**Hand-over after the visit: rotary fourth axis for desktop routers**

The customer sells desktop CNC routers to schools and small workshops from a catalogue. Buyers want to carve and laser-mark round work. They need a rotary fourth axis: a powered headstock with a chuck, and a separate hand tailstock for the free end. Expect 2,000 kits a year.

**Work**
- The catalogue sorts these units by chuck, and ours goes in the 50 mm row.
- It must grip bar from 5 to 50 mm, and turn blanks up to 80 mm across and 1 kg between centres.
- The tailstock must advance at least 15 mm by hand.
- The cutter pushes sideways with up to 30 N, in both directions of turning.

**Drive**
- 0.7 N m steady and 1.35 N m peak at the work, and 300 degrees a second.
- One full motor step may turn the work by 0.5 degrees at most.
- The router's spare output is fixed: two-phase stepping motor, 24 V, 1.7 A a phase, six-way socket of 2 mm pitch.

**Fit**
- Both units bolt to the bed with M6.
- The headstock, jaws included, may take 150 mm of bed length.
- Nothing may stand more than 100 mm above the bed, or the gantry hits it.
- The whole kit, with its tools, must weigh under 2.5 kg for the parcel rate.

**Use**
- Dry rooms, with wood dust and fine aluminium chips.
- Pupils overtighten things. Allow for 140 N at the end of any lever and 2 N m on any small wheel.

**Money and shop**
- The catalogue price is 250 euros, so the kit may cost us 120 to make.
- We are a small machining shop. No single tool may cost over 2,000 euros, and one fitter builds each kit at a bench.

**Design reasoning**

**1. What the cutter and the pupil ask for**

A push of 30 N on an 80 mm blank needs 30 × 0.040 = 1.2 N m, inside the 1.35 N m peak. A steady 0.7 N m would carry 30 N only out to 23 mm radius, so the motor is chosen to give 1.2 N m steadily (decision 3).

The hands load the metal far more than the cutter does. A 140 N pull about 82 mm from the chuck's axis gives 11.5 N m. The tailstock wheel's 2 N m becomes thrust along the whole line of centres (decision 7).

**2. Centre height: 45 mm**

An 80 mm blank needs more than 40 mm under the axis, and 45 leaves 5 mm. The open jaws sweep a radius of 41.5 mm, so their top is at 86.5 mm. At 55 mm they would reach 96.5, almost the gantry limit, and every cutting force would have a longer lever on the bed bolts.

**3. Motor beside the spindle, with a 4:1 belt**

- *In line.* Jaws and chuck take 46 mm, the housing 50, the motor's shaft 20 and its body 60. That is 176 mm before any reducer, over the 150 allowed.
- *Larger motor, direct.* A 1.8 degree step misses the 0.5 degree limit however strong the motor is.
- *Worm gear.* It would hold without current, but it adds a cut gear pair, a closed case and backlash to a 120 euro kit.

A stock NEMA 17 motor of 0.35 N m would need all of its holding torque for the peak, and once turning it gives less. To carry 30 N steadily at 40 mm radius takes 0.35 × 1.2 / 0.7 = 0.6 N m. I choose the 60 mm long NEMA 17 of 0.65 N m at 1.7 A, which fits the router's output. Through 4:1 it gives 2.6 N m, about 2.5 after belt loss, and I count about half of that, 1.25 N m, as steady torque. A full step becomes 1.8 / 4 = 0.45 degrees. At 300 degrees a second the motor turns at only 200 rpm, and the 1.35 N m peak takes 0.35 / 0.65 = 54% of its holding torque.

The motor's body ends 10 mm beyond the base and reaches 3 mm into the scroll lever's path. Above motor and bed the lever still swings through about 175 degrees, and the scroll's holes are only 60 degrees apart.

The pulleys have 16 and 64 teeth of 3 mm pitch. A 5:1 drive would need 80 teeth, a pitch radius of 38.2 mm, and there are only 35 mm between the axis and the base plate. The 85-tooth stock belt sets the centres 63.3 mm apart, and six teeth mesh on the small pulley. At the 1.35 N m peak the belt pulls 0.35 / 0.00764 = 46 N. A stalled motor pulls it with 0.65 / 0.00764 = 85 N, inside the 110 N or so that a belt of this kind may carry at 10 mm width.

The motor bracket slides 4 mm each way in a groove. Slid in, it lets the endless belt pass over the small pulley's flange.

An open belt would catch fingers and sleeves. A cover folded from 1.5 mm aluminium sheet drops over belt and pulleys from above, and two M3 screws hold it to the housing's top and the base. Its slots for the spindle nut and the small pulley's hub face the housing, 8 mm away, and the motor bracket, 1.5 mm away.

**4. A spindle without end play**

Two sealed 7001 angular-contact bearings sit 38 mm apart, back to back. With 30 N at the jaws' ends, 53 mm ahead of the front bearing, that bearing carries 30 × 91 / 38 = 72 N from the cutter, which is little.

The tailstock's thrust decides the type. It reaches 1,700 N, and a 6001 ball bearing of the same size may take pure thrust of only half its static rating, 2.36 / 2 = 1.18 kN. In a 7001 with a contact angle of 15 degrees the thrust counts as 0.46 × 1,700 = 780 N, against a static rating of about 2.5 kN.

Both seats are one through bore, so one boring pass lines them up. Two circlips locate the outer rings. An M12 x 1 nut draws the rear inner ring toward the spindle's collar and so preloads both bearings, and no shim has to be matched at the bench.

The housing is sawn from its own solid extrusion. A casting die breaks the tool limit, and milling this outline from bar costs machine time on every piece. The spindle is C45, turned and ground on a centre in its nose.

**5. A chuck that covers 5 to 50 mm**

Collets each cover a narrow range, so a school would need a drawer of them. Four separate jaws need centring by eye. I choose three stepped jaws on a scroll of 4 mm lead. At its smallest radius, 15.5 mm, the spiral climbs 2.4 degrees, so friction locks it.

At a friction of 0.15 and the spiral's mean radius of 20 mm, 2 N m on the scroll gives about 2,000 / (3 × (0.64 + 0.15 × 20)) = 180 N a jaw. At the same friction the grip is 3 × 180 × 0.15 = 81 N at the work's surface, against 30 N of cutting on plain bar. An 80 mm blank can ask for 1.2 N m, so its gripped end must be at least 30 mm across. That leaves no margin, so there the lever should be pulled to 4 N m, about 50 N by hand, which doubles the grip. The inner tips close to 4 mm. The outer steps take 60 mm, with about 10 mm of each jaw still on its guide ribs.

Body, scroll, jaws and levers are 42CrMo4 and hardened, the body only at its head. The lever's 4.9 mm tip sees 140 N × 56 mm / 11.6 mm³ = 680 MPa, which rules out soft steel.

**6. Keeping the chuck on in reverse**

A plain screwed nose can unwind. The M14 x 1 thread is therefore tightened to 15 N m with thread locker, and a cone-point screw bears on one flank of a V-groove in the register and draws the chuck home. Even without the locker, unscrewing takes about 12 N m, against 1.2 from the cutter and 2.5 from the motor, so cutting in reverse is met.

**7. A tailstock that must survive its own wheel**

An M6 screw moves the quill 1 mm a turn over 22 mm. With friction of 0.15 in thread and collar, 2 N m gives 2,000 / (0.63 + 0.56) = 1,700 N. A fixed point would rub and burn wood, so the point turns. A 6 x 14 thrust bearing rated 2.4 kN at rest takes the push, while a ball and a needle bearing guide it.

A slit aluminium block clamps the sleeve with two M4 screws. Clamp friction alone would have to hold the 1,700 N, so a 20 mm shoulder on the sleeve bears on the block's front face. On 85 mm² that is 20 MPa, which the aluminium takes easily. The quill has 0.04 mm of play, so that it still slides when the clamp closes the bore a little.

**8. Making 2,000 a year with one simple die**

- Base plates, motor bracket and tail block: 6061, milled; the tail block is anodised.
- Pulleys: 6061, turned, with the grooves cut by an end mill. The large pulley's inner flange is laser cut and staked on; the small pulley's outer flange is turned and pressed in.
- Belt cover: aluminium sheet, laser cut, folded over a 19 mm thick steel block held in a vice, and anodised. A hand folder's clamp would be in the way of the last fold.
- Spindle nut, sleeve and quill: free-cutting steel, turned and plated.
- Chuck body and scroll: turned, then milled. Jaws: milled, then ground as a set in their own chuck.
- Handwheel: 6061, milled, turned and anodised.
- Feed screw, point, bearing spacer and levers: turned from steel bar.
- Bought: motor, belt, bearings, circlips, screws, washers, key, pins and plugs.

**9. Cable**

A four-core lead runs from the motor's outer side over the bed to the router. It crosses no moving joint. There is no sensor or brake.

**10. Building and servicing**

1. Fit the circlips in the housing. Press in the spindle with its front bearing, then the rear bearing, each with the wide face of its outer ring against its circlip.
2. Dowel and screw the housing to the base. Run the nut up until the spindle drags 0.02 N m, and lock it.
3. Fit the large pulley, then motor, bracket and small pulley as one unit. Loop the belt on, draw it taut and tighten three M3 screws from below. Drop the belt cover over the drive and fit its two screws.
4. Build the chuck, wind in the jaws by their dot marks, grind them, screw the chuck on and tighten its cone-point screw.
5. Build the point into the quill. Push the sleeve into its block up to the shoulder and clamp it, add feed screw and wheel, wind the quill in and fit its lock screw.

Wound past its stroke, the quill comes out for cleaning.

**11. Check against the brief**

| Target | Verdict |
|---|---|
| 50 mm chuck, bar 5 to 50 mm | met: 50 mm body, 4 to 60 mm |
| 80 mm blank | met: 90 mm swing; its end must be cut to between 30 and 60 mm for the jaws |
| 1 kg, 30 N | bearings met; steady cuts at 30 N not shown: 1.25 N m against 1.2 at 40 mm radius leaves 4% on an estimate, so the warm motor's torque at 200 rpm must be measured, and a stronger motor chosen if it falls short; stiffness to be tested |
| 15 mm advance | met: 22 mm |
| 0.7 and 1.35 N m, 300 degrees/s | torque met by calculation: 1.25 N m steady and 2.5 at standstill, and the peak takes 54% of the motor's holding torque; at speed and hot, to be tested |
| Step of 0.5 degrees | met: 0.45 |
| 24 V, 1.7 A, six-way socket | met: two-phase motor of 1.7 A on a 24 V chopper driver, six-way plugs of 2 mm pitch rated 2 A |
| M6 bolts | met: 7 mm slots or wider; those under the belt drive need a flat spanner and the belt cover off |
| 150 mm of bed | met: 126 mm |
| 100 mm height | met: 86.5 mm, with the chuck levers taken out; one left in stands 45 + 82 = 127 mm high and turns with the chuck, so each lever needs a spring that pushes it out, which isn't in the model yet |
| 2.5 kg | met as drawn: 2.4 kg; to be checked with the brake, for which 0.1 kg is left |
| Dust and chips | bearings on the spindle sealed; the point's 688 must be ordered with seals, to shield the open thrust and needle bearings behind it; scroll open, to be tested |
| Hand overload | tailstock wheel met by calculation in bearings and sleeve: 1.7 kN against 2.4 in the thrust bearing, 780 N against 2.5 kN in the spindle bearing, 20 MPa under the sleeve's shoulder; tipping still open, as it pulls 1,700 × 45 / 15 = 5.1 kN on the tail base's bolts, and the customer must say what the bed's threads bear; the rest to be tested |
| 120 euros | not costed; served by stock motor and belt, extruded housing and bar stock, but the longer motor, 7001 bearings, belt cover and brake add to it; a full parts and labour sum is due before release |
| No tool over 2,000 euros, one fitter | extrusion die not costed, its price to be obtained before ordering; bench build to be tested; 2,000 kits a year not shown until machine and fitting hours are added up |

Trade-offs I accept, save where I ask for a change:
- Pushed right down on the motor's side, the scroll lever lands on the motor's edge. A 140 N push then presses there with 11.5 / 0.046 = 250 N, which belongs in the overload test.
- At full reach 16.5 mm of quill stays guided. Unlocked, the point can move off centre by 0.02 + 0.04 / 16.5 × 54 = 0.15 mm.
- Large stock is gripped on steps 5 mm high, so long blanks need the tailstock.
- Bars cannot pass through the solid spindle.
- The user lines up the tailstock in its bolt slots.
- Re-tensioning the belt means unbolting the headstock.
- Nothing locks the work when the current is off. The router's stop button cuts this motor's supply while the cutter still runs down, so a safe stop is missed. The drive needs a spring-applied brake that grips at that cut; whether the spare output can feed it, where it fits, and whether it can weigh as little as 0.1 kg, is still open.

The model that follows doesn't have the brake yet, and I won't release it until that is settled.

design.py (build123d, millimetres) builds the pieces and their assembly, and ends with product, the parts list, where each made piece names the folder of its shop programs. Its other words: bodies: what moves as one, the first standing still; joins: how the copies of a body hold; joints: a tree, each at 0 in the pose drawn; after: joints that move first; holds_by: the pair that keeps a setting, or hand, or load; flexible: thin and springy; stops: copies that meet at the end of a range; couples: gears, screws, belts and cables; cables: drawn only; order: each copy with the way it comes from, and how far; show: about six seconds of the product at work; set: formed after fitting; comes_out: pulls right out; beside: lies by the product; part_of: the larger machine; in_place: wound, tied or threaded where it sits; yearly: how many are made in a year; spec: the ratings, loads, sizes and flows of such a product; drives: what moves each axis; tools: tool points with their payload. Part 1 of 3:

FILE: design.py
"""Belt-driven rotary fourth axis for a desktop CNC router: headstock with a 50 mm scroll chuck, tailstock and chuck levers."""
import math

from build123d import *


# ---------------------------------------------------------------- layout: x along the spindle, y toward the motor
SPINDLE_Y, CENTRE_H, MOTOR_H = 37, 45, 43.5
PULLEY_X, HOUSING_X, MOTOR_X, CHUCK_X, TAIL_X = 4, 30, 30, 80.5, 273
JAW_ANGLE, FLAT_ANGLE = 40, 120  # of jaw 1 and of the spindle's flat, from +y toward +z
EDGE, LEAD_IN = 0.3, 0.5  # edge break; chamfer on seats and shaft ends
RUN_PLAY, CLOSE_PLAY, PRESS = 0.04, 0.02, 0.045  # on the diameter, off or on the shaft
SEAT_GRIP, JOURNAL_GRIP = 0.01, 0.005  # an M7 seat is so much smaller than its bearing, and a k5 journal so much larger

# ---------------------------------------------------------------- screws and pins
PITCH = {3: 0.5, 4: 0.7, 5: 0.8, 6: 1}
CORE = {3: 2.5, 4: 3.3, 5: 4.2, 6: 5}
CLEARANCE = {3: 3.4, 4: 4.5, 5: 5.5}
CAP_HEAD = {3: (5.5, 2.5), 4: (7, 3), 5: (8.5, 4)}  # ISO 4762: head diameter, key
SET_KEY = {3: 1.5, 4: 2}  # ISO 4026 to 4028
BRASS_TIP_D, BRASS_TIP_OUT, BRASS_TIP_IN = 1.4, 0.7, 0.8  # of an M3 set screw
PAN_D, PAN_H = 5.6, 2.4  # ISO 7045 M3
FOOT_SCREW, FOOT_SCREW_L, FOOT_TAP, FOOT_DRILL = 5, 16, 13.5, 17  # hold housing and tail block from below
FOOT_CBORE, FOOT_CBORE_DEEP = 10, 5.5
DOWEL_D, DOWEL_L, DOWEL_IN, DOWEL_HOLE, DOWEL_DRILL = 4, 12, 7, 7, 9
DOWEL_TIGHT, DOWEL_FREE = 3.98, 4.02  # pressed into housing and block, sliding in the plates

# ---------------------------------------------------------------- base plates
BASE_W, BASE_L, BASE_T, BASE_R, MOUTH_R = 80, 130, 10, 5, 0.6
BOLT_SLOT = 7  # for M6 bed bolts
BOLT_ROWS, OPEN_SLOT_IN = (11.3, 63.3), 8  # the open slots end round a centre this far in
SHUT_SLOT_Y, SHUT_SLOT_L = 71, 15
SIDE_SLOT_Y, SIDE_SLOT_W = 95.7, 8.5
GROOVE_DEEP, GROOVE_PLAY, GROOVE_END, GROOVE_R = 1, 0.1, 68, 2.2
TENSION_TRAVEL = 4  # each way: slid in, the belt passes over the small pulley's flange
BRACKET_SCREW, BRACKET_SCREW_L, BRACKET_SCREWS = 3, 12, (-19, 0, 19)
BRACKET_CBORE, BRACKET_CBORE_DEEP, BRACKET_TAP, BRACKET_DRILL = 7.5, 4, 8.5, 11
BRACKET_WASHER = (3.2, 7, 0.5)  # ISO 7089 M3, to bridge the slot
TAIL_BASE_W, TAIL_BASE_L, TAIL_SLOT_Y, TAIL_SLOT_L = 30, 100, 73.5, 17

# ---------------------------------------------------------------- housing and spindle
HOUSING_L, HOUSING_W, HOUSING_TOP, HOUSING_BEVEL, HOUSING_ROUND = 50, 39, 25, 11, 7
FOOT_W, FOOT_H, FOOT_BLEND, FOOT_ROUND, FOOT_CHAMFER = 49, 5, 8, 0.6, 0.5
HOUSING_SCREWS = [(u, z) for u in (-14, 14) for z in (8, 42)]  # across, along
HOUSING_DOWELS = [(0, 8), (0, 42)]
MAIN_BEARING = (12, 28, 8, 17.1, 17.7)  # sealed 7001, back to back: bore, outside, width, over the inner ring, inside the seals
BEARING_AT = (1, 39)  # from the housing's rear face
BORE_CLIP_T, BORE_CLIP_GROOVE, BORE_CLIP_SLOT = 1.2, 29.4, 1.3  # DIN 472 28 x 1.2
BORE_CLIP_B, BORE_CLIP_LUG, BORE_CLIP_GAP, PLIER_HOLE = 2.9, 4.8, 5.4, 2
BORE_CLIPS_AT = (BEARING_AT[0] + MAIN_BEARING[2], BEARING_AT[1] - BORE_CLIP_T)
CLIP_GROOVES = (BORE_CLIPS_AT[0] + BORE_CLIP_T - BORE_CLIP_SLOT, BORE_CLIPS_AT[1])  # each clip lies on the wall that takes its bearing's thrust
PULLEY_BORE, SPINDLE_FLAT = 10, 4.3
PULLEY_SEAT_L, SPINDLE_FLAT_L = 16, 13
JOURNAL_D, SHANK_D = MAIN_BEARING[0], 11.8
ABUTMENT_D, COLLAR_D, COLLAR_L = 16.5, 22, 2.5
REGISTER_D, REGISTER_L = 15, 7
VEE_AT, VEE_FLOOR, VEE_DEEP = 3.4, 1, 0.8  # the groove round the register for the chuck's lock screw
NOSE_THREAD, NOSE_L, NOSE_RELIEF_D = 14, 17, 12.6  # M14 x 1 chuck mount
FINE_PITCH, THREAD_RELIEF_L, THREAD_LEAD = 1, 1.5, 0.8  # of the spindle's two threads
NOSE_KEY, NOSE_KEY_DEEP, NOSE_PILOT, NOSE_PILOT_DEEP = 6, 8, 6.2, 10  # a hexagon socket holds the spindle while chuck and nut are tightened
NOSE_CENTRE, CENTRE_ANGLE = 8, 60  # the socket's mouth is a centre to grind on
NUT_D, NUT_NOSE = 22, 2
NUT_THREAD, NUT_RELIEF_D = JOURNAL_D, 10.6  # M12 x 1: the nut preloads both bearings
NUT_PIN, NUT_PIN_R, NUT_PIN_DEEP, NUT_PIN_ANGLES = 2.5, 8.5, 4, (90, 270)  # for a face spanner
NUT_SCREW, NUT_SCREW_L, NUT_SCREW_AT, NUT_SCREW_ANGLE = 3, 5, 6, 0

# ---------------------------------------------------------------- belt drive: HTD 3M, 16 and 64 teeth
BELT_PITCH, BELT_TEETH, BELT_W, BELT_BACK, BELT_LAND = 3, 85, 10, 0.8, 0.38
BELT_TOOTH_W, BELT_TOOTH_H = 1.8, 1.15
PULLEY_TEETH, PINION_TEETH = 64, 16
TOOTH_DEEP, TOOTH_R, TOOTH_FLANK = 1.28, 1, 15
PULLEY_D, PULLEY_FLANGE_T, PULLEY_FACE = 63, 2, 10.5
PULLEY_SPIGOT = 20
STAKE_FLARE, STAKE_R, STAKE_W, STAKE_DEEP = 0.6, 9.2, 0.8, 0.5  # the ring punch that stakes the inner flange
PULLEY_SCREW, PULLEY_SCREW_L, PULLEY_TAP_R, SET_SCREW_ANGLES = 4, 8, 15, (0, 90)
PINION_D, PINION_FLANGE_T, PINION_FACE, PINION_HUB = 18, 1.5, 11, 9
PINION_SOCKET, PINION_SOCKET_DEEP, PINION_SPIGOT_L = 8, 4.5, 4.2
PINION_SCREW, PINION_SCREW_L, PINION_SCREW_AT = 3, 6, 15
COVER_L, COVER_W, COVER_TOP, COVER_T, COVER_ROOM = 22, 117, 80, 1.5, 2  # the belt's cover: along, across, top above the bed, sheet, and room round nut and hub
COVER_LUG_W, COVER_TAB_L, COVER_FOOT_L = 12, 20, 12  # the tab lies on the housing, the foot on the base
COVER_SCREW, COVER_SCREW_L, COVER_TAP, COVER_DRILL, COVER_TAB_AT = 3, 6, 5.5, 7, 6  # the last from the housing's rear face

# ---------------------------------------------------------------- motor (NEMA 17) and its bracket
MOTOR_S, MOTOR_L, MOTOR_CAP, MOTOR_CAP_CORNER, MOTOR_STACK_CORNER = 42.3, 60, 7, 2, 5
SEAM_PITCH, SEAM = 1.5, 0.25  # a seam at every third lamination
MOTOR_HOLES, MOTOR_SCREW, MOTOR_SCREW_L, MOTOR_TAP = 31, 3, 8, 4.5
MOTOR_PILOT, MOTOR_PILOT_H, MOTOR_EYE = 22, 2, 9
MOTOR_SHAFT, MOTOR_SHAFT_L, MOTOR_FLAT, MOTOR_FLAT_L = 5, 20, 2, 15
MOTOR_BEARING = (5, 16, 5, 8.5, 9.1)  # 625
MOTOR_BEARING_AT = (0, MOTOR_L - MOTOR_CAP)
ROTOR_D, AIR_GAP, POLES, POLE_W, POLE_SHOE, POLE_GAP, YOKE_D = 26, 0.2, 8, 4.5, 1.2, 2, 37.4
COIL_T, COIL_R = 2.5, (14.6, 17.8)
TIE_SCREW_L, TIE_CBORE, TIE_CBORE_DEEP = 52, 6.4, 2.6
LEDGE_W, LEDGE_OUT, LEDGE_T = 16, 3, 2
SOCKET_W, SOCKET_T, SOCKET_OUT, SOCKET_WALL, SOCKET_DEEP, SOCKET_KEY = 15, 4.8, 7, 0.7, 5.2, 9  # JST PH, six ways
WAYS, WAY_PITCH, PIN_S, PIN_L, PLUG_L, PLUG_LIP, PLUG_GRIP = 6, 2, 0.5, 3.5, 6.9, 1.6, 0.06
BRACKET_T, BRACKET_FOOT_W, BRACKET_FOOT_H, BRACKET_BLEND = 6.5, 52, 10, 8
EAR_R, CROWN_R, CROWN_TOP, NOTCH_R = 5.7, 13.5, 19, 1.5
BRACKET_BORE, EAR_CBORE, EAR_CBORE_DEEP = 22.1, 6.2, 2.5

# ---------------------------------------------------------------- chuck, from the rear face of its hub
CHUCK_D, CHUCK_BACK, CHUCK_FACE, CHUCK_BORE, CHUCK_ROUND, HUB_D = 50, 19.5, 30.5, 16, 0.8, 28
CHUCK_REGISTER_L, CHUCK_THREAD_END = REGISTER_L + 0.5, 17
LOCK_SCREW, LOCK_SCREW_L, LOCK_SCREW_AT, LOCK_SCREW_ANGLE, LOCK_TIP = 4, 6, 3.5, 60, 1  # cone point, ISO 4027; as drawn it faces up, clear of the motor
LEVER_HOLE, LEVER_CSK = 5, 6.2
JAWS, SLOT_W, RIB_GAP, RIB_Z, RIB_H, RIB_EDGE = 3, 10.2, 7, 22, 7, 0.2
LEVER_HOLE_DEEP, SLOT_FLOOR = 8, 17.2
DOT_D, DOT_DEEP, DOT_PITCH, SLOT_DOTS_R = 1.5, 0.3, 2.2, 11  # one, two and three dots pair each jaw with its slot
CLIP_T, CLIP_GROOVE, CLIP_SLOT = 1.5, 26.6, 1.6  # DIN 471 28 x 1.5
CLIP_B, CLIP_LUG, CLIP_LUG_W, CLIP_GAP = 3.2, 4.7, 4, 4.2
SCROLL_D, SCROLL_L, SCROLL_BACK_D, SCROLL_BAND, SCROLL_PLAY = 53, 11.5, 48, (1.2, 7.2), 0.05
SCROLL_RINGS, SCROLL_STEP = (45, 41), 0.3  # its back sinks in two steps
SCROLL_HOLES, SCROLL_HOLE_ANGLE, SCROLL_CSK = 6, 27, 5.8
SERRATIONS, SERRATION_MODULE, SERRATION_FLANK = 175, 0.3, 25
SCROLL_LEAD, RIDGE_W, RIDGE_H, RIDGE_EDGE = 4, 1.7, 1.8, 0.4  # the spiral
RIDGE_R, RIDGE_FROM, RIDGE_ARC, RIDGE_ARCS = 15.5, -45, 45, 17
JAW_L, JAW_W, JAW_H, JAW_LAND, JAW_LIFT, JAW_EDGE = 25, 10, 26, 1, 0.2, 0.4
JAW_PLAY = 0.015  # each jaw's grooves are ground to match the ribs of its own slot
JAW_TOE = 1.3  # inside the slot the inner tip's bevel is short, so that the jaw keeps its guide
GUIDE_RELIEF_W, GUIDE_RELIEF_DEEP = 1, 0.4  # in the corners of a jaw's grooves
JAW_STEPS, JAW_STEP_H = (8.5, 16.5), 5  # the risers, from the inner tip
JAW_EDGE_OFF, JAW_EDGE_SHORT = 0.5, 3  # the cone that chamfers a step runs so far outside it, and stops so far before its riser
JAW_OPEN, JAW_SHUT = 16.5, 2  # radius of the inner tip: as drawn, and on 4 mm stock
JAW_GROUND_AT = 13.5  # on 60 mm stock: there the three jaws' tips and steps are ground together, in their chuck and under load
RISER_GROOVES, RISER_GROOVE_W, RISER_GROOVE_DEEP = (0, 2.5), 1, 0.6
NOTCHES, NOTCH_FROM, NOTCH_PITCH, NOTCH_DEEP, NOTCH_ANGLE = 5, 6, 4, 1.4, 60
JAW_TEETH, JAW_TOOTH_W, JAW_TOOTH_H, JAW_TOOTH_R, JAW_ROOT_R = 5, 2.2, 1.8, 14.5, 0.75  # both flanks are convex
LEVER_D, LEVER_L, LEVER_TIP_D, LEVER_TIP_L, LEVER_NECK_D, LEVER_CONE_L, LEVER_END = 12, 64, 4.9, 8, 7.5, 8, 1.5
LEVER_GROOVE_AT, LEVER_GROOVE_W, LEVER_GROOVE_D, LEVER_ROOT = 38.5, 1.5, 11, 0.8
KNURLS, KNURL_LEAD, KNURL_W, KNURL_DEEP = 14, 140, 0.5, 0.25  # grooves of each hand
LEVERS_AT = [(146, 108), (164, 108)]

# ---------------------------------------------------------------- tailstock
BLOCK_L, BLOCK_W, BLOCK_TOP, BLOCK_CHAMFER, SLIT_W = 30, 26, 18, 1, 1.5
CLAMP_SCREW, CLAMP_SCREW_L, CLAMP_AT, CLAMP_H, CLAMP_CBORE, CLAMP_CBORE_DEEP = 4, 20, (-8.5, 8.5), 12.5, 7.5, 4.5
BLOCK_SCREWS, BLOCK_DOWELS = [(0, -8), (0, 8)], [(-8, 0), (8, 0)]  # across, along
SLEEVE_D, SLEEVE_L, SLEEVE_OUT = 16, 45, 10
SHOULDER_D, SHOULDER_L = 20, 3  # passes the feed screw's thrust to the block's front face
SLEEVE_STOP, SLEEVE_POCKET, SLEEVE_DEEP = 38.5, 10.2, 41.5  # the shoulder that stops the quill, and the pocket for the screw's collar
QUILL_LOCK, QUILL_LOCK_L, QUILL_LOCK_AT, QUILL_LOCK_TURN = 3, 4, 3.5, 180  # half a turn frees the quill; the shortest stock screw stands 0.8 proud
DOG_D, DOG_L = 2, 1  # the lock screw's point, ISO 4028
KEY_W, KEY_L, KEY_EDGE, KEY_AT, KEY_GRIP, KEY_LIFT = 3, 10, 0.2, 15.5, 0.02, 0.08  # DIN 6885 A, tight in the sleeve and clear of the keyway's floor
KEYWAY_W, KEYWAY_DEEP, KEYWAY_FROM = 3.05, 1.2, 3
QUILL_D, QUILL_TRAVEL, QUILL_OUT, HEAD_D, HEAD_L = 12, 22, 7, 20, 14
QUILL_BORE, QUILL_NUT_L = 6.5, 12
POINT_BEARING, POINT_BEARING_IN, POINT_FLOAT = (8, 16, 5, 10.6, 11.2), 2, 0.3  # 688: its outer ring slides, and takes no thrust
SNAP_T, SNAP_B, SNAP_GAP, SNAP_GROOVE, SNAP_SLOT, SNAP_LIP = 1, 1.3, 4, 16.6, 1.1, 0.8  # the ring that keeps the point in
POINT_SPACER_D, POINT_SPACER_L = 10, 0.8
THRUST_BORE, THRUST_D, THRUST_H, THRUST_ROOM, THRUST_BALL, THRUST_BALLS = 6, 14, 5, 0.2, 2.4, 9  # F6-14M
NEEDLE_BORE, NEEDLE_OD, NEEDLE_L, NEEDLE_WALL, NEEDLE_D, NEEDLES = 4, 8, 8, 0.5, 1.5, 8  # HK0408
POINT_D, POINT_ANGLE, POINT_FLAT, POINT_OUT = 10, 60, 0.6, 2.5
POINT_STEP_BACK, POINT_CENTRE = 0.2, 2  # each step of the shank ends short of the next bearing; the centre hole in its tail
FEED_THREAD, FEED_L, FEED_RELIEF_D, FEED_RELIEF_L, FEED_COLLAR_D, FEED_COLLAR_L = 6, 32, 4.6, 2, 10, 2
FEED_JOURNAL, FEED_JOURNAL_L = 5, 13.5
FEED_SHIM = (5, 10, 0.5)  # DIN 988
WAVE_WASHER, WAVE_GAP = (5.3, 10, 0.5), 0.7  # DIN 137, 1 high when free: it takes up the screw's end play and brakes the wheel; drawn flat
WHEEL_D, WHEEL_T, WHEEL_HUB_D, WHEEL_HUB_L, WHEEL_PIN_AT = 40, 7, 10, 8.5, 3.5
WHEEL_BORE_DEEP = 10
WHEEL_PIN, WHEEL_PIN_L, WHEEL_PIN_WALL, WHEEL_PIN_SLOT = 2.5, 10, 0.5, 0.3  # spring pin ISO 8752
LOBES, LOBE_R, LOBE_BLEND = 9, 4.5, 3.5
WINDOWS, WINDOW_R, WINDOW_ANGLE = 6, (5.5, 14.5), 40
WINDOW_CORNER = 1.1


# ---------------------------------------------------------------- sizes that follow from these
def polar(radius, angle):
    return radius * math.cos(math.radians(angle)), radius * math.sin(math.radians(angle))


def pitch_radius(teeth):
    return teeth * BELT_PITCH / (2 * math.pi)


def belt_centres():
    """The distance between the pulleys at which the belt is taut."""
    big, small, centres = pitch_radius(PULLEY_TEETH), pitch_radius(PINION_TEETH), BELT_TEETH * BELT_PITCH / 4
    for _ in range(20):
        lean = math.asin((big - small) / centres)
        centres = (BELT_TEETH * BELT_PITCH - big * (math.pi + 2 * lean) - small * (math.pi - 2 * lean)) / (2 * math.cos(lean))
    return centres


CENTRES = belt_centres()
BELT_LEAN = math.asin((pitch_radius(PULLEY_TEETH) - pitch_radius(PINION_TEETH)) / CENTRES)
BELT_SLOPE = math.degrees(math.asin((MOTOR_H - CENTRE_H) / CENTRES))
MOTOR_Y = SPINDLE_Y + polar(CENTRES, BELT_SLOPE)[0]
PULLEY_L = 2 * PULLEY_FLANGE_T + PULLEY_FACE
BRACKET_X = MOTOR_X - BRACKET_T / 2
BRACKET_SOLE = BASE_T - GROOVE_DEEP - MOTOR_H
SOLE = BASE_T - CENTRE_H  # of housing and tail block, from the spindle's axis
COVER_SCREWS = [(HOUSING_X + COVER_TAB_AT, SPINDLE_Y, CENTRE_H + HOUSING_TOP), (COVER_L / 2, COVER_W + COVER_FOOT_L / 2, BASE_T)]  # into the housing's top and the base
REAR_BEARING_X, FRONT_BEARING_X = (HOUSING_X + at for at in BEARING_AT)
NUT_X = PULLEY_X + PULLEY_L
NUT_L = REAR_BEARING_X - NUT_X
SPINDLE_FACE = CHUCK_X - PULLEY_X  # along the spindle, from its rear end
SPINDLE_L = SPINDLE_FACE + NOSE_L
JOURNALS = [(x - PULLEY_X, x + MAIN_BEARING[2] - PULLEY_X) for x in (REAR_BEARING_X, FRONT_BEARING_X)]
NUT_THREAD_SPAN = (PULLEY_SEAT_L, JOURNALS[0][0] - THREAD_RELIEF_L)
NOSE_THREAD_SPAN = (SPINDLE_FACE + REGISTER_L + THREAD_RELIEF_L, SPINDLE_L)
REGISTER_R = (REGISTER_D - CLOSE_PLAY) / 2
LOCK_TIP_R = REGISTER_R - VEE_DEEP + LOCK_SCREW_AT + LOCK_TIP / 2 - VEE_AT - VEE_FLOOR / 2  # the cone bears on the groove's front flank and draws the chuck home
SCROLL_RECESS = len(SCROLL_RINGS) * SCROLL_STEP
SCROLL_Z = CHUCK_BACK - SCROLL_PLAY - SCROLL_L
CLIP_GROOVE_Z = SCROLL_Z + SCROLL_RECESS - CLIP_SLOT
JAW_Z = CHUCK_BACK + JAW_LIFT
JAW_WEB, JAW_SUNK, JAW_BEVEL = RIB_GAP - JAW_PLAY, CHUCK_FACE - JAW_Z, (JAW_W - JAW_LAND) / 2
JAW_GROOVE_Z, JAW_GROOVE_H = RIB_Z - JAW_Z - JAW_PLAY / 2, RIB_H + JAW_PLAY
JAW_ANGLES = [k * 360 / JAWS for k in range(JAWS)]
BODY_HOLE_ANGLES = [angle + 180 / JAWS for angle in JAW_ANGLES]
SCROLL_HOLE_ANGLES = [SCROLL_HOLE_ANGLE + k * 360 / SCROLL_HOLES for k in range(SCROLL_HOLES)]
MOTOR_CORNERS = [(u * MOTOR_HOLES / 2, v * MOTOR_HOLES / 2) for u in (-1, 1) for v in (-1, 1)]
MOTOR_STACK = MOTOR_L - 2 * MOTOR_CAP
SOCKET_Z = MOTOR_L - LEDGE_T - SOCKET_T / 2
SLEEVE_X = TAIL_X - BLOCK_L / 2 - SLEEVE_OUT
QUILL_X = SLEEVE_X - QUILL_OUT - HEAD_L
POINT_SPACER_AT = POINT_BEARING_IN + POINT_BEARING[2]  # from the head's face
THRUST_AT = POINT_SPACER_AT + POINT_SPACER_L
THRUST_FLOOR = THRUST_AT + THRUST_H
NEEDLE_AT = THRUST_FLOOR + POINT_STEP_BACK
POINT_SHANK_L = NEEDLE_AT + NEEDLE_L - POINT_BEARING_IN
POINT_CONE_L = (POINT_D - POINT_FLAT) / 2 / math.tan(math.radians(POINT_ANGLE / 2))
QUILL_END = HEAD_L + QUILL_OUT + SLEEVE_STOP
KEYWAY = (HEAD_L + KEYWAY_FROM, QUILL_END + KEYWAY_W)  # its two centres
KEYWAY_FLOOR = QUILL_D / 2 - KEYWAY_DEEP
FEED_X = SLEEVE_X + SLEEVE_DEEP - FEED_SHIM[2]  # the collar's thrust face
WHEEL_X = SLEEVE_X + SLEEVE_L + WAVE_GAP
FEED_PIN_AT = WHEEL_X + WHEEL_PIN_AT - FEED_X


# ---------------------------------------------------------------- sketches and features that pieces share
ON_END, HANGING = (Align.CENTER, Align.CENTER, Align.MIN), (Align.CENTER, Align.CENTER, Align.MAX)


def half_section(points):
    """The (radius, z) outline of a turned piece, to revolve about z; a third number rounds that corner."""
    with BuildSketch(Plane.XZ) as section:
        Polygon(*[point[:2] for point in points], align=None)
        for *corner, radius in [point for point in points if len(point) == 3]:
            fillet(section.vertices().sort_by_distance(corner)[0], radius)
    return section.sketch


def dots(number):
    """The places of a row of so many dots, about its middle."""
    return [(k - (number - 1) / 2) * DOT_PITCH for k in range(number)]


def radial(angle, radius, z):
    """On a round piece's side, looking outward."""
    return Plane((*polar(radius, angle), z), x_dir=(0, 0, 1), z_dir=(*polar(1, angle), 0)).location


def below(x, y, z=0):
    """On an underside, looking down."""
    return Location((x, y, z), (180, 0, 0))


def sole(u, z):
    """On the sole of the housing or the tail block, looking down."""
    return Location((u, SOLE, z), (90, 0, 0))


def plain_ring(bore, outside, width):
    with BuildPart() as ring:
        with BuildSketch():
            Circle(outside / 2)
            Circle(bore / 2, mode=Mode.SUBTRACT)
        extrude(amount=width)
    return ring.part


def toothed_outline(teeth):
    """An HTD 3M pulley's section, with a groove on +x."""
    tip = pitch_radius(teeth) - BELT_LAND
    with BuildSketch() as groove:
        with BuildLine():
            root = CenterArc((tip - TOOTH_DEEP + TOOTH_R, 0), TOOTH_R, 90 + TOOTH_FLANK, 180 - 2 * TOOTH_FLANK)
            Polyline(root @ 0, root @ 0 + polar(1, TOOTH_FLANK), root @ 1 + polar(1, -TOOTH_FLANK), root @ 1)
        make_face()
    with BuildSketch() as outline:
        Circle(tip)
        with PolarLocations(0, teeth):
            add(groove.sketch, mode=Mode.SUBTRACT)
    return outline.sketch


# ---------------------------------------------------------------- headstock
def base_outline():
    with BuildSketch() as plan:
        RectangleRounded(BASE_W, BASE_L, BASE_R, align=Align.MIN)
        with Locations(*[(x, 0) for x in BOLT_ROWS]):
            SlotCenterToCenter(2 * OPEN_SLOT_IN, BOLT_SLOT, rotation=90, mode=Mode.SUBTRACT)
        with Locations((0, SIDE_SLOT_Y)):
            SlotCenterToCenter(2 * OPEN_SLOT_IN, SIDE_SLOT_W, mode=Mode.SUBTRACT)
        with Locations(*[(x, SHUT_SLOT_Y) for x in BOLT_ROWS]):
            SlotOverall(SHUT_SLOT_L, BOLT_SLOT, rotation=90, mode=Mode.SUBTRACT)
        fillet(plan.vertices().group_by(Axis.Y)[0].sort_by(Axis.X)[1:-1] + plan.vertices().group_by(Axis.X)[0].sort_by(Axis.Y)[1:-1], MOUTH_R)
    return plan.sketch


BASE_SCREWS = [(HOUSING_X + z, SPINDLE_Y + u) for u, z in HOUSING_SCREWS]
BASE_DOWELS = [(HOUSING_X + z, SPINDLE_Y + u) for u, z in HOUSING_DOWELS]
TENSION_SLOTS = [(BRACKET_X, MOTOR_Y + u) for u in BRACKET_SCREWS]


def make_base():
    with BuildPart() as base:
        extrude(base_outline(), amount=BASE_T)
        chamfer(base.edges().filter_by(Plane.XY), EDGE)
        with BuildSketch(Plane.XY.offset(BASE_T)):  # the groove that guides the motor bracket
            with Locations((BRACKET_X, GROOVE_END)):
                RectangleRounded(BRACKET_T + GROOVE_PLAY, BASE_L, GROOVE_R, align=(Align.CENTER, Align.MIN))
        extrude(amount=-GROOVE_DEEP, mode=Mode.SUBTRACT)
        for width, depth in ((CLEARANCE[BRACKET_SCREW], BASE_T), (BRACKET_CBORE, BRACKET_CBORE_DEEP)):
            with BuildSketch():  # slots to tension the belt
                with Locations(*TENSION_SLOTS):
                    SlotCenterToCenter(2 * TENSION_TRAVEL, width, rotation=90)
            extrude(amount=depth, mode=Mode.SUBTRACT)
        with Locations(*[below(*at) for at in BASE_SCREWS]):
            CounterBoreHole(CLEARANCE[FOOT_SCREW] / 2, FOOT_CBORE / 2, FOOT_CBORE_DEEP)
        with Locations(COVER_SCREWS[1]):
            CounterBoreHole(CORE[COVER_SCREW] / 2, COVER_SCREW / 2, COVER_TAP, COVER_DRILL)
        with Locations(*BASE_DOWELS):
            Hole(DOWEL_FREE / 2)
    return base.part


def housing_outline():
    side, foot, flare = HOUSING_W / 2, FOOT_W / 2, (FOOT_W - HOUSING_W) / 2
    right = [(foot, SOLE), (foot, SOLE + FOOT_H), (side, SOLE + FOOT_H + flare), (side, HOUSING_TOP - HOUSING_BEVEL), (side - HOUSING_BEVEL, HOUSING_TOP)]
    with BuildSketch() as outline:
        Polygon(*right, *[(-u, v) for u, v in reversed(right)], align=None)
        _, toes, ankles, shoulders, top = outline.vertices().group_by(Axis.Y)
        fillet(shoulders + top, HOUSING_ROUND)
        fillet(outline.vertices().filter_by_position(Axis.Y, ankles[0].Y - 0.1, ankles[0].Y + 0.1), FOOT_BLEND)
        fillet(outline.vertices().filter_by_position(Axis.Y, toes[0].Y - 0.1, toes[0].Y + 0.1), FOOT_ROUND)
        chamfer(outline.vertices().group_by(Axis.Y)[0], FOOT_CHAMFER)
    return outline.sketch


def make_housing():
    seat = (MAIN_BEARING[1] - SEAT_GRIP) / 2
    with BuildPart() as housing:
        extrude(housing_outline(), amount=HOUSING_L)
        Hole(seat)
        chamfer([e for e in housing.edges().filter_by(GeomType.CIRCLE) if abs(e.radius - seat) < 0.01], LEAD_IN)
        with Locations(*[(0, 0, z + BORE_CLIP_SLOT / 2) for z in CLIP_GROOVES]):
            Cylinder(BORE_CLIP_GROOVE / 2, BORE_CLIP_SLOT, mode=Mode.SUBTRACT)
        with Locations(Location((0, HOUSING_TOP, COVER_TAB_AT), (-90, 0, 0))):  # for the belt cover's tab
            CounterBoreHole(CORE[COVER_SCREW] / 2, COVER_SCREW / 2, COVER_TAP, COVER_DRILL)
        with Locations(*[sole(*at) for at in HOUSING_SCREWS]):
            CounterBoreHole(CORE[FOOT_SCREW] / 2, FOOT_SCREW / 2, FOOT_TAP, FOOT_DRILL)
        with Locations(*[sole(*at) for at in HOUSING_DOWELS]):
            CounterBoreHole(DOWEL_D / 2 - 0.1, DOWEL_TIGHT / 2, DOWEL_HOLE, DOWEL_DRILL)
    return housing.part


def bracket_outline():
    ear, foot, knee = MOTOR_HOLES / 2, BRACKET_FOOT_W / 2, BRACKET_SOLE + BRACKET_FOOT_H
    side = ear + EAR_R
    right = [(foot, BRACKET_SOLE), (foot, knee), (side, knee + foot - side), (side, ear), (ear, ear), (ear, 0)]
    with BuildSketch() as outline:
        Polygon(*right, *[(-u, v) for u, v in reversed(right)], align=None)
        fillet(outline.vertices().group_by(Axis.Y)[2], BRACKET_BLEND)
        Rectangle(2 * ear, ear * 1.5)
        with Locations((-ear, ear), (ear, ear)):
            Circle(EAR_R)
        with Locations((0, CROWN_TOP - CROWN_R)):
            Circle(CROWN_R)
        fillet([v for v in outline.vertices() if 1 < abs(v.X) < ear and abs(v.Y - ear) < EAR_R / 2], NOTCH_R)
    return outline.sketch


def make_motor_bracket():
    """Its pulley side lies on z = 0, with the motor's axis at the origin."""
    with BuildPart() as bracket:
        extrude(bracket_outline(), amount=BRACKET_T)
        Hole(BRACKET_BORE / 2)
        chamfer(bracket.faces().sort_by(Axis.Z)[-1].inner_wires()[0].edges(), LEAD_IN)
        with Locations(*[below(*at) for at in MOTOR_CORNERS]):
            CounterBoreHole(CLEARANCE[MOTOR_SCREW] / 2, EAR_CBORE / 2, EAR_CBORE_DEEP)
        with Locations(*[Location((u, BRACKET_SOLE, BRACKET_T / 2), (90, 0, 0)) for u in BRACKET_SCREWS]):
            CounterBoreHole(CORE[BRACKET_SCREW] / 2, BRACKET_SCREW / 2, BRACKET_TAP, BRACKET_DRILL)
    return bracket.part


def spindle_stretches(stock=0):
    """The outline by name, from the rear end to the nose; stock is what grinding takes off the seats."""
    seat, journal, register = (PULLEY_BORE - CLOSE_PLAY) / 2 + stock, JOURNAL_D / 2 + stock, REGISTER_R + stock
    (rear0, rear1), (front0, front1), (nut0, nut1), (nose0, nose1) = *JOURNALS, NUT_THREAD_SPAN, NOSE_THREAD_SPAN
    face, vee, tight, floor = SPINDLE_FACE, SPINDLE_FACE + VEE_AT, journal + JOURNAL_GRIP / 2, REGISTER_R - VEE_DEEP
    mouth = VEE_FLOOR / 2 + register - floor
    return {"pulley seat": [(seat - LEAD_IN, 0), (seat, LEAD_IN), (seat, nut0)],
            "nut thread": [(NUT_THREAD / 2, nut0 + FINE_PITCH), (NUT_THREAD / 2, nut1)],
            "nut relief": [(NUT_RELIEF_D / 2, nut1), (NUT_RELIEF_D / 2, rear0)],
            "rear journal": [(journal, rear0), (journal, rear1)],
            "shank": [(SHANK_D / 2, rear1 + 1), (SHANK_D / 2, front0 - 1)],
            "front journal": [(tight, front0), (tight, front1), (ABUTMENT_D / 2, front1)],
            "collar": [(ABUTMENT_D / 2, face - COLLAR_L), (COLLAR_D / 2, face - COLLAR_L)],
            "register root": [(COLLAR_D / 2, face), (register, face), (register, vee - mouth)],
            "vee": [(floor, vee - VEE_FLOOR / 2), (floor, vee + VEE_FLOOR / 2)],
            "register end": [(register, vee + mouth), (register, face + REGISTER_L - LEAD_IN), (register - LEAD_IN, face + REGISTER_L)],
            "nose relief": [(NOSE_RELIEF_D / 2, face + REGISTER_L), (NOSE_RELIEF_D / 2, nose0)],
            "nose thread": [(NOSE_THREAD / 2, nose0), (NOSE_THREAD / 2, nose1 - THREAD_LEAD), (NOSE_THREAD / 2 - THREAD_LEAD, nose1)]}


def make_spindle():
    with BuildPart() as spindle:
        revolve(half_section([(0, 0), *sum(spindle_stretches().values(), []), (0, SPINDLE_L)]), Axis.Z)
        with Locations((SPINDLE_FLAT, 0, 0)):  # the flat for the pulley's set screw
            Box(PULLEY_BORE, PULLEY_BORE, SPINDLE_FLAT_L, align=(Align.MIN, Align.CENTER, Align.MIN), mode=Mode.SUBTRACT)
        with Locations((0, 0, SPINDLE_L)):
            CounterSinkHole(NOSE_PILOT / 2, NOSE_CENTRE / 2, NOSE_PILOT_DEEP, CENTRE_ANGLE)
        with BuildSketch(Plane.XY.offset(SPINDLE_L)):
            RegularPolygon(NOSE_KEY / 2, 6, major_radius=False)
        extrude(amount=-NOSE_KEY_DEEP, mode=Mode.SUBTRACT)
    return spindle.part


NUT_PROFILE = [(NUT_D / 2, 0), (NUT_D / 2, NUT_L - NUT_NOSE - LEAD_IN), (NUT_D / 2 - LEAD_IN, NUT_L - NUT_NOSE), (ABUTMENT_D / 2, NUT_L - NUT_NOSE), (ABUTMENT_D / 2, NUT_L)]


def make_spindle_nut():
    """Its nose bears on the rear bearing's inner ring, and the pulley on its back."""
    with BuildPart() as nut:
        revolve(half_section([(0, 0), *NUT_PROFILE, (0, NUT_L)]), Axis.Z)
        with Locations((0, 0, NUT_L)):
            CounterSinkHole(NUT_THREAD / 2, NUT_THREAD / 2 + EDGE, counter_sink_angle=90)
        with Locations(*[below(*polar(NUT_PIN_R, angle)) for angle in NUT_PIN_ANGLES]):
            Hole(NUT_PIN / 2, NUT_PIN_DEEP)
        with Locations(radial(0, NUT_D / 2, NUT_SCREW_AT)):
            Hole(NUT_SCREW / 2, NUT_D / 2 - NUT_THREAD / 4)
    return nut.part


PULLEY_SCREW_AT = PULLEY_FLANGE_T + PULLEY_FACE / 2
SPIGOT_R = (PULLEY_SPIGOT - CLOSE_PLAY) / 2


def large_pulley_blank():
    with BuildPart() as pulley:
        Cylinder(PULLEY_D / 2, PULLEY_FLANGE_T, align=ON_END)
        extrude(Pos(0, 0, PULLEY_FLANGE_T) * toothed_outline(PULLEY_TEETH), amount=PULLEY_FACE)
        Cylinder(SPIGOT_R, PULLEY_L, align=ON_END)  # takes the inner flange
        with Locations((0, 0, PULLEY_L)):
            CounterSinkHole(PULLEY_BORE / 2, PULLEY_BORE / 2 + LEAD_IN, counter_sink_angle=90)
        with Locations(*[radial(angle, PULLEY_D / 2, PULLEY_SCREW_AT) for angle in SET_SCREW_ANGLES]):
            CounterBoreHole(PULLEY_SCREW / 2, CLEARANCE[PULLEY_SCREW] / 2, PULLEY_D / 2 - PULLEY_TAP_R, PULLEY_D / 2 - PULLEY_BORE / 4)
    return pulley.part


def make_large_pulley():
    """As staked: a ring groove spreads the spigot's edge into the flange's countersink."""
    with BuildPart() as pulley:
        add(large_pulley_blank())
        revolve(half_section([(SPIGOT_R, PULLEY_L - STAKE_FLARE), (SPIGOT_R + STAKE_FLARE, PULLEY_L), (SPIGOT_R, PULLEY_L)]), Axis.Z)
        revolve(half_section([(STAKE_R, PULLEY_L - STAKE_DEEP), (STAKE_R + STAKE_W / 2, PULLEY_L), (STAKE_R - STAKE_W / 2, PULLEY_L)]), Axis.Z, mode=Mode.SUBTRACT)
    return pulley.part


def make_large_pulley_flange():
    with BuildPart() as flange:
        Cylinder(PULLEY_D / 2, PULLEY_FLANGE_T, align=ON_END)
        with Locations((0, 0, PULLEY_FLANGE_T)):
            CounterSinkHole(PULLEY_SPIGOT / 2, PULLEY_SPIGOT / 2 + STAKE_FLARE, counter_sink_angle=90)
    return flange.part


PINION_L = PINION_FACE + PINION_HUB


def make_small_pulley():
    with BuildPart() as pulley:
        extrude(toothed_outline(PINION_TEETH), amount=PINION_FACE)
        with Locations((0, 0, PINION_FACE)):
            Cylinder(PINION_D / 2, PINION_HUB, align=ON_END)
        with Locations((0, 0, PINION_L)):
            CounterSinkHole(MOTOR_SHAFT / 2, MOTOR_SHAFT / 2 + EDGE, counter_sink_angle=90)
        Hole(PINION_SOCKET / 2, PINION_SOCKET_DEEP)
        with Locations(*[radial(angle, PINION_D / 2, PINION_SCREW_AT) for angle in SET_SCREW_ANGLES]):
            Hole(PINION_SCREW / 2, PINION_D / 2 - MOTOR_SHAFT / 4)
    return pulley.part


PINION_FLANGE_L = PINION_FLANGE_T + PINION_SPIGOT_L
PINION_FLANGE_PROFILE = [(PINION_D / 2, 0), (PINION_D / 2, PINION_FLANGE_T), ((PINION_SOCKET + PRESS) / 2, PINION_FLANGE_T),
                         ((PINION_SOCKET + PRESS) / 2, PINION_FLANGE_L - EDGE), ((PINION_SOCKET + PRESS) / 2 - EDGE, PINION_FLANGE_L)]
PINION_FLANGE_BORE = MOTOR_SHAFT + 0.1


def make_small_pulley_flange():
    with BuildPart() as flange:
        revolve(half_section([(0, 0), *PINION_FLANGE_PROFILE, (0, PINION_FLANGE_L)]), Axis.Z)
        Hole(PINION_FLANGE_BORE / 2)
    return flange.part


def on_belt(s, h):
    """The point s along the belt from where it leaves the large pulley, and h outside its pitch line."""
    big, small, lean = pitch_radius(PULLEY_TEETH), pitch_radius(PINION_TEETH), BELT_LEAN
    run, wrap = CENTRES * math.cos(lean), small * (math.pi - 2 * lean)
    if s < run:
        return (big + h) * math.sin(lean) + s * math.cos(lean), (big + h) * math.cos(lean) - s * math.sin(lean)
    if s < run + wrap:
        turn = math.pi / 2 - lean - (s - run) / small
        return CENTRES + (small + h) * math.cos(turn), (small + h) * math.sin(turn)
    if s < 2 * run + wrap:
        x, y = on_belt(2 * run + wrap - s - 1e-9, h)
        return x, -y
    turn = lean - math.pi / 2 - (s - 2 * run - wrap) / big
    return (big + h) * math.cos(turn), (big + h) * math.sin(turn)


def make_belt():
    upper = [on_belt(s, BELT_BACK) for s in (0, CENTRES * math.cos(BELT_LEAN))]
    lower = [(x, -y) for x, y in upper]
    teeth = [[on_belt((k + 0.5) * BELT_PITCH + side * BELT_TOOTH_W / 2, -BELT_LAND - BELT_TOOTH_H * (side == 0)) for side in (-1, 0, 1)] for k in range(BELT_TEETH)]
    with BuildPart() as belt:
        with BuildSketch():
            with BuildLine():
                Line(*upper)
                ThreePointArc(upper[1], (CENTRES + pitch_radius(PINION_TEETH) + BELT_BACK, 0), lower[1])
                Line(*lower)
                ThreePointArc(lower[0], (-pitch_radius(PULLEY_TEETH) - BELT_BACK, 0), upper[0])
            make_face()
            with BuildLine():
                for tooth, following in zip(teeth, teeth[1:] + teeth[:1]):
                    ThreePointArc(*tooth)
                    Line(tooth[2], following[0])
            make_face(mode=Mode.SUBTRACT)
        extrude(amount=BELT_W / 2, both=True)
    return belt.part


def make_belt_cover():
    """Folded from one sheet and open below, so that it drops over the whole drive. Its tab is bent out of the nut's slot."""
    tall, corner = COVER_TOP - BASE_T, (Align.MIN, Align.MIN, Align.MIN)
    slots = [(SPINDLE_Y, NUT_D, CENTRE_H + HOUSING_TOP), (MOTOR_Y, PINION_D, MOTOR_H + PINION_D / 2 + COVER_ROOM)]
    with BuildPart() as cover:
        with Locations((0, 0, BASE_T)):
            Box(COVER_L, COVER_W, tall, align=corner)
        with Locations((COVER_T, COVER_T, BASE_T)):
            Box(COVER_L - 2 * COVER_T, COVER_W - 2 * COVER_T, tall - COVER_T, align=corner, mode=Mode.SUBTRACT)
        for y, across, top in slots:  # for the spindle nut and the small pulley's hub
            with Locations((COVER_L, y, BASE_T)):
                Box(2 * COVER_T, across + 2 * COVER_ROOM, top - BASE_T, align=ON_END, mode=Mode.SUBTRACT)
        with Locations((COVER_L - COVER_T, SPINDLE_Y, CENTRE_H + HOUSING_TOP)):
            Box(COVER_TAB_L + COVER_T, COVER_LUG_W, COVER_T, align=(Align.MIN, Align.CENTER, Align.MIN))
        with Locations((COVER_L / 2, COVER_W - COVER_T, BASE_T)):
            Box(COVER_LUG_W, COVER_FOOT_L + COVER_T, COVER_T, align=(Align.CENTER, Align.MIN, Align.MIN))
        with Locations(*[(x, y, z + COVER_T) for x, y, z in COVER_SCREWS]):
            Hole(CLEARANCE[COVER_SCREW] / 2, COVER_T)
    return cover.part


# ---------------------------------------------------------------- chuck
HUB_R = (HUB_D - CLOSE_PLAY) / 2
CHUCK_PROFILE = [(HUB_R - LEAD_IN, 0), (HUB_R, LEAD_IN), (HUB_R, CHUCK_BACK), (CHUCK_D / 2, CHUCK_BACK), (CHUCK_D / 2, CHUCK_FACE, CHUCK_ROUND)]
CHUCK_BORE_PROFILE = [(REGISTER_D / 2 + LEAD_IN, 0), (REGISTER_D / 2, LEAD_IN), (REGISTER_D / 2, CHUCK_REGISTER_L), (NOSE_THREAD / 2, CHUCK_REGISTER_L),
                      (NOSE_THREAD / 2, CHUCK_THREAD_END), (CHUCK_BORE / 2, CHUCK_THREAD_END), (CHUCK_BORE / 2, CHUCK_FACE)]
SLOT_DOTS = [Vector(SLOT_DOTS_R, v, SLOT_FLOOR).rotate(Axis.Z, angle) for number, angle in enumerate(JAW_ANGLES, 1) for v in dots(number)]


def make_chuck_body():
    with BuildSketch() as rib:
        Rectangle(SLOT_W, RIB_H)
        chamfer(rib.vertices(), RIB_EDGE)
    with BuildPart() as body:
        revolve(half_section(CHUCK_PROFILE + CHUCK_BORE_PROFILE[::-1]), Axis.Z)
        with BuildSketch(Plane.XY.offset(CLIP_GROOVE_Z)):
            Circle(HUB_D)
            Circle(CLIP_GROOVE / 2, mode=Mode.SUBTRACT)
        extrude(amount=CLIP_SLOT, mode=Mode.SUBTRACT)
        for angle in JAW_ANGLES:  # a slot with two guide ribs for each jaw
            with BuildSketch(Plane.YZ.rotated((0, 0, angle))):
                with Locations((0, SLOT_FLOOR)):
                    Rectangle(SLOT_W, CHUCK_FACE, align=(Align.CENTER, Align.MIN))
                with Locations(*[(side * (SLOT_W + RIB_GAP) / 2, RIB_Z + RIB_H / 2) for side in (-1, 1)]):
                    add(rib.sketch, mode=Mode.SUBTRACT)
            extrude(amount=CHUCK_D, mode=Mode.SUBTRACT)
        with Locations(*SLOT_DOTS):
            Hole(DOT_D / 2, DOT_DEEP)
        with Locations(*[radial(angle, CHUCK_D / 2, (CHUCK_BACK + CHUCK_FACE) / 2) for angle in BODY_HOLE_ANGLES]):
            CounterSinkHole(LEVER_HOLE / 2, LEVER_CSK / 2, LEVER_HOLE_DEEP, 90)
        with Locations(radial(LOCK_SCREW_ANGLE, HUB_D / 2, LOCK_SCREW_AT)):
            Hole(LOCK_SCREW / 2, HUB_D / 2 - REGISTER_D / 4)
    return body.part


def ridge_radius(angle):
    """The middle of the scroll's spiral ridge."""
    return RIDGE_R + SCROLL_LEAD * (angle - RIDGE_FROM) / 360


def ridge_outline():
    end = RIDGE_FROM + RIDGE_ARCS * RIDGE_ARC
    flank = lambda angle, side: polar(ridge_radius(angle) + side * RIDGE_W / 2, angle)
    with BuildSketch() as ridge:
        with BuildLine():
            for side in (-1, 1):
                for angle in range(RIDGE_FROM, end, RIDGE_ARC):
                    ThreePointArc(*[flank(angle + k * RIDGE_ARC / 2, side) for k in range(3)])
            for angle, way in ((RIDGE_FROM, -90), (end, 90)):  # round ends lead the jaws' teeth in
                ThreePointArc(flank(angle, -1), Vector(flank(angle, 0)) + polar(RIDGE_W / 2, angle + way), flank(angle, 1))
        make_face()
    return ridge.sketch


SCROLL_FLOOR = SCROLL_L - RIDGE_H
SCROLL_HOLE_AT = sum(SCROLL_BAND) / 2
SCROLL_PROFILE = [(SCROLL_BACK_D / 2, 0), (SCROLL_D / 2, SCROLL_BAND[0]), (SCROLL_D / 2, SCROLL_BAND[1]), (CHUCK_D / 2 + 0.2, SCROLL_BAND[1] + 0.7), (CHUCK_D / 2 + 0.2, SCROLL_FLOOR)]
SCROLL_BORE_PROFILE = [*[(d / 2 - down * SCROLL_STEP, (k + down) * SCROLL_STEP) for k, d in enumerate(SCROLL_RINGS) for down in (0, 1)],
                       (HUB_D / 2, SCROLL_RECESS), (HUB_D / 2, SCROLL_FLOOR)]


def make_scroll():
    gap = [(h * SERRATION_MODULE, (math.pi / 4 + h * math.tan(math.radians(SERRATION_FLANK))) * SERRATION_MODULE) for h in (1, -1.25)]
    with BuildPart() as scroll:
        revolve(half_section(SCROLL_PROFILE + SCROLL_BORE_PROFILE[::-1]), Axis.Z)
        with Locations(*[radial(angle, SCROLL_D / 2, SCROLL_HOLE_AT) for angle in SCROLL_HOLE_ANGLES]):
            CounterSinkHole(LEVER_HOLE / 2, SCROLL_CSK / 2, LEVER_HOLE_DEEP, 90)
        with BuildSketch():  # straight serrations round the band
            with PolarLocations(SERRATIONS * SERRATION_MODULE / 2, SERRATIONS, 180 / SERRATIONS):
                Polygon(*gap, *[(u, -v) for u, v in reversed(gap)], align=None)
        extrude(amount=SCROLL_FLOOR, mode=Mode.SUBTRACT)
        extrude(Pos(0, 0, SCROLL_FLOOR) * ridge_outline(), amount=RIDGE_H, dir=(0, 0, 1))
        chamfer(scroll.edges().group_by(Axis.Z)[-1], RIDGE_EDGE)  # clears the roots of the jaws' teeth
    return scroll.part

def jaw_side(toe):
    """One side seen along the spindle, from the inner tip at the origin: a bevel as long as toe there, and one of 45 degrees at the outer tip."""
    return [(0, JAW_LAND / 2), (toe, JAW_W / 2), (JAW_L - JAW_BEVEL, JAW_W / 2), (JAW_L, JAW_LAND / 2)]


def jaw_outline(toe):
    with BuildSketch() as outline:
        Polygon(*[(u, -v) for u, v in jaw_side(toe)], *reversed(jaw_side(toe)), align=None)
    return outline.sketch


def jaw_teeth(number):
    """Where this jaw's teeth lie: a third of a lead on from the last jaw's."""
    first = ridge_radius(JAW_ANGLES[number - 1]) + SCROLL_LEAD / 2 - JAW_OPEN
    return [first + k * SCROLL_LEAD for k in range(JAW_TEETH)]


TOOTH_SKEW = SCROLL_LEAD / (2 * math.pi)  # the spiral's centres of curvature lie this far to one side


def jaw_step_z(step):
    return JAW_H - (len(JAW_STEPS) - step) * JAW_STEP_H


def jaw_edges():
    """The lines along which the steps of one side are chamfered: level, start and end."""
    side, slant = JAW_W / 2 + JAW_EDGE_OFF, JAW_EDGE_OFF * math.sqrt(2)
    starts = [JAW_BEVEL + JAW_EDGE_OFF - slant] + [riser - 1 for riser in JAW_STEPS]
    ends = [riser - JAW_EDGE_SHORT for riser in JAW_STEPS] + [JAW_L - JAW_BEVEL + 1]
    return [(jaw_step_z(0), (-slant, JAW_LAND / 2), (starts[0], side)), *[(jaw_step_z(step), (a, side), (b, side)) for step, (a, b) in enumerate(zip(starts, ends))]]


JAW_DOTS_AT = (JAW_L / 2, JAW_GROOVE_Z + JAW_GROOVE_H / 2)
GUIDE_RELIEFS = (JAW_GROOVE_Z, JAW_GROOVE_Z + JAW_GROOVE_H - GUIDE_RELIEF_W)


def stepped_jaw(number):
    """Its lens-shaped teeth fit the scroll either way round. Turned end for end, with jaws 2 and 3 changing slots, the notched tips hold bar of 4 to 24."""
    notch = NOTCH_DEEP * math.tan(math.radians(NOTCH_ANGLE / 2))
    with BuildSketch() as tooth:
        Rectangle(SCROLL_LEAD, JAW_W)
        for side in (-1, 1):
            with Locations(Location((side * (JAW_TOOTH_W / 2 - JAW_TOOTH_R), side * TOOTH_SKEW), 90)):
                Circle(JAW_TOOTH_R, mode=Mode.INTERSECT)
    with BuildPart() as jaw:
        with Locations((JAW_L / 2, 0)):
            Box(JAW_L + SCROLL_LEAD, JAW_W, JAW_H, align=ON_END)
        with BuildSketch():  # the teeth
            with Locations(*[(u, 0) for u in jaw_teeth(number)]):
                add(tooth.sketch)
        extrude(amount=-JAW_TOOTH_H)
        fillet(jaw.edges().filter_by(GeomType.CIRCLE).group_by(Axis.Z)[-1], JAW_ROOT_R)
        extrude(jaw_outline(JAW_TOE), amount=JAW_H, both=True, mode=Mode.INTERSECT)
        with BuildSketch(Plane.XY.offset(JAW_SUNK)):  # the full bevel, where the tip stands out of the slot
            add(jaw_outline(JAW_TOE))
            add(jaw_outline(JAW_BEVEL), mode=Mode.SUBTRACT)
        extrude(amount=JAW_H, mode=Mode.SUBTRACT)
        for step, riser in enumerate(JAW_STEPS):  # hollow gripping steps, each with a relief and a serration
            with Locations((-JAW_GROUND_AT, 0, jaw_step_z(step))):
                Cylinder(JAW_GROUND_AT + riser, JAW_H, rotation=(0, 0, 180), align=ON_END, mode=Mode.SUBTRACT)
                with Locations(*[(0, 0, z + RISER_GROOVE_W / 2) for z in RISER_GROOVES]):
                    Cylinder(JAW_GROUND_AT + riser + RISER_GROOVE_DEEP, RISER_GROOVE_W, rotation=(0, 0, 180), mode=Mode.SUBTRACT)
        for z, start, end in jaw_edges():
            with BuildSketch(Plane.XY.offset(z - JAW_EDGE)):
                SlotCenterPoint((Vector(start) + end) / 2, end, 2 * JAW_EDGE_OFF)
            chamfer_cut = extrude(amount=JAW_EDGE, taper=-45, mode=Mode.SUBTRACT)
            mirror(chamfer_cut, about=Plane.XZ, mode=Mode.SUBTRACT)
        with BuildSketch(Plane.YZ):  # the guide grooves
            for side in (-1, 1):
                with Locations((side * (JAW_WEB + JAW_W) / 2, JAW_GROOVE_Z)):
                    Rectangle(JAW_W, JAW_GROOVE_H, align=(Align.CENTER, Align.MIN))
                with Locations(*[(side * JAW_WEB / 2, z) for z in GUIDE_RELIEFS]):
                    Rectangle(2 * GUIDE_RELIEF_DEEP, GUIDE_RELIEF_W, align=(Align.CENTER, Align.MIN))
        extrude(amount=JAW_L, mode=Mode.SUBTRACT)
        with Locations(*[Location((JAW_DOTS_AT[0] + u, -JAW_WEB / 2, JAW_DOTS_AT[1]), (90, 0, 0)) for u in dots(number)]):
            Hole(DOT_D / 2, DOT_DEEP)
        with BuildSketch(Plane.XZ):  # notches in the outer tip
            with Locations(*[(JAW_L, NOTCH_FROM + k * NOTCH_PITCH) for k in range(NOTCHES)]):
                Polygon((-NOTCH_DEEP, 0), (0, -notch), (0, notch), align=None)
        extrude(amount=JAW_W, both=True, mode=Mode.SUBTRACT)
    return jaw.part


def make_jaw_1():
    return stepped_jaw(1)


def make_jaw_2():
    return stepped_jaw(2)


def make_jaw_3():
    return stepped_jaw(3)


LEVER_GRIP = (LEVER_TIP_L + LEVER_CONE_L, LEVER_L - LEVER_END)
LEVER_PROFILE = [(LEVER_TIP_D / 2 - LEAD_IN, 0), (LEVER_TIP_D / 2, LEAD_IN), (LEVER_TIP_D / 2, LEVER_TIP_L), (LEVER_NECK_D / 2, LEVER_TIP_L),
                 (LEVER_D / 2, LEVER_GRIP[0]), (LEVER_D / 2, LEVER_GRIP[1]), (LEVER_D / 2 - LEVER_END, LEVER_L)]


def knurl_groove(hand):
    """One groove of the grip's diamond knurl."""
    start, length = LEVER_GRIP[0] - 2, LEVER_GRIP[1] - LEVER_GRIP[0] + 3
    with BuildSketch(Plane.XY.offset(start)) as vee:
        Polygon((LEVER_D / 2 - KNURL_DEEP, 0), (LEVER_D / 2 + KNURL_DEEP, -KNURL_W), (LEVER_D / 2 + KNURL_DEEP, KNURL_W), align=None)
    return Solid.extrude_linear_with_rotation(vee.sketch.face(), (0, 0, start), (0, 0, length), hand * 360 * length / KNURL_LEAD)


def make_chuck_lever():
    with BuildPart() as lever:
        revolve(half_section([(0, 0), *LEVER_PROFILE, (0, LEVER_L)]), Axis.Z)
        fillet(lever.edges().filter_by(GeomType.CIRCLE).filter_by_position(Axis.Z, LEVER_TIP_L - 0.1, LEVER_TIP_L + 0.1).sort_by(SortBy.RADIUS)[0], LEVER_ROOT)
        with BuildSketch(Plane.XY.offset(LEVER_GROOVE_AT)):
            Circle(LEVER_D)
            Circle(LEVER_GROOVE_D / 2, mode=Mode.SUBTRACT)
        extrude(amount=LEVER_GROOVE_W, mode=Mode.SUBTRACT)
        for hand in (-1, 1):
            with PolarLocations(0, KNURLS, 90 / KNURLS):
                add(knurl_groove(hand), mode=Mode.SUBTRACT)
    return lever.part


# ---------------------------------------------------------------- tailstock
def tail_base_outline():
    with BuildSketch() as plan:
        RectangleRounded(TAIL_BASE_W, TAIL_BASE_L, BASE_R, align=(Align.CENTER, Align.MIN))
        with Locations((0, 0), (0, TAIL_BASE_L)):
            SlotCenterToCenter(2 * OPEN_SLOT_IN, BOLT_SLOT, rotation=90, mode=Mode.SUBTRACT)
        with Locations((0, TAIL_SLOT_Y)):
            SlotOverall(TAIL_SLOT_L, BOLT_SLOT, rotation=90, mode=Mode.SUBTRACT)
        ends = plan.vertices().group_by(Axis.Y)
        fillet((ends[0] + ends[-1]).filter_by_position(Axis.X, -BOLT_SLOT, BOLT_SLOT), MOUTH_R)
    return plan.sketch


TAIL_SCREWS = [(z, SPINDLE_Y + u) for u, z in BLOCK_SCREWS]
TAIL_DOWELS = [(z, SPINDLE_Y + u) for u, z in BLOCK_DOWELS]
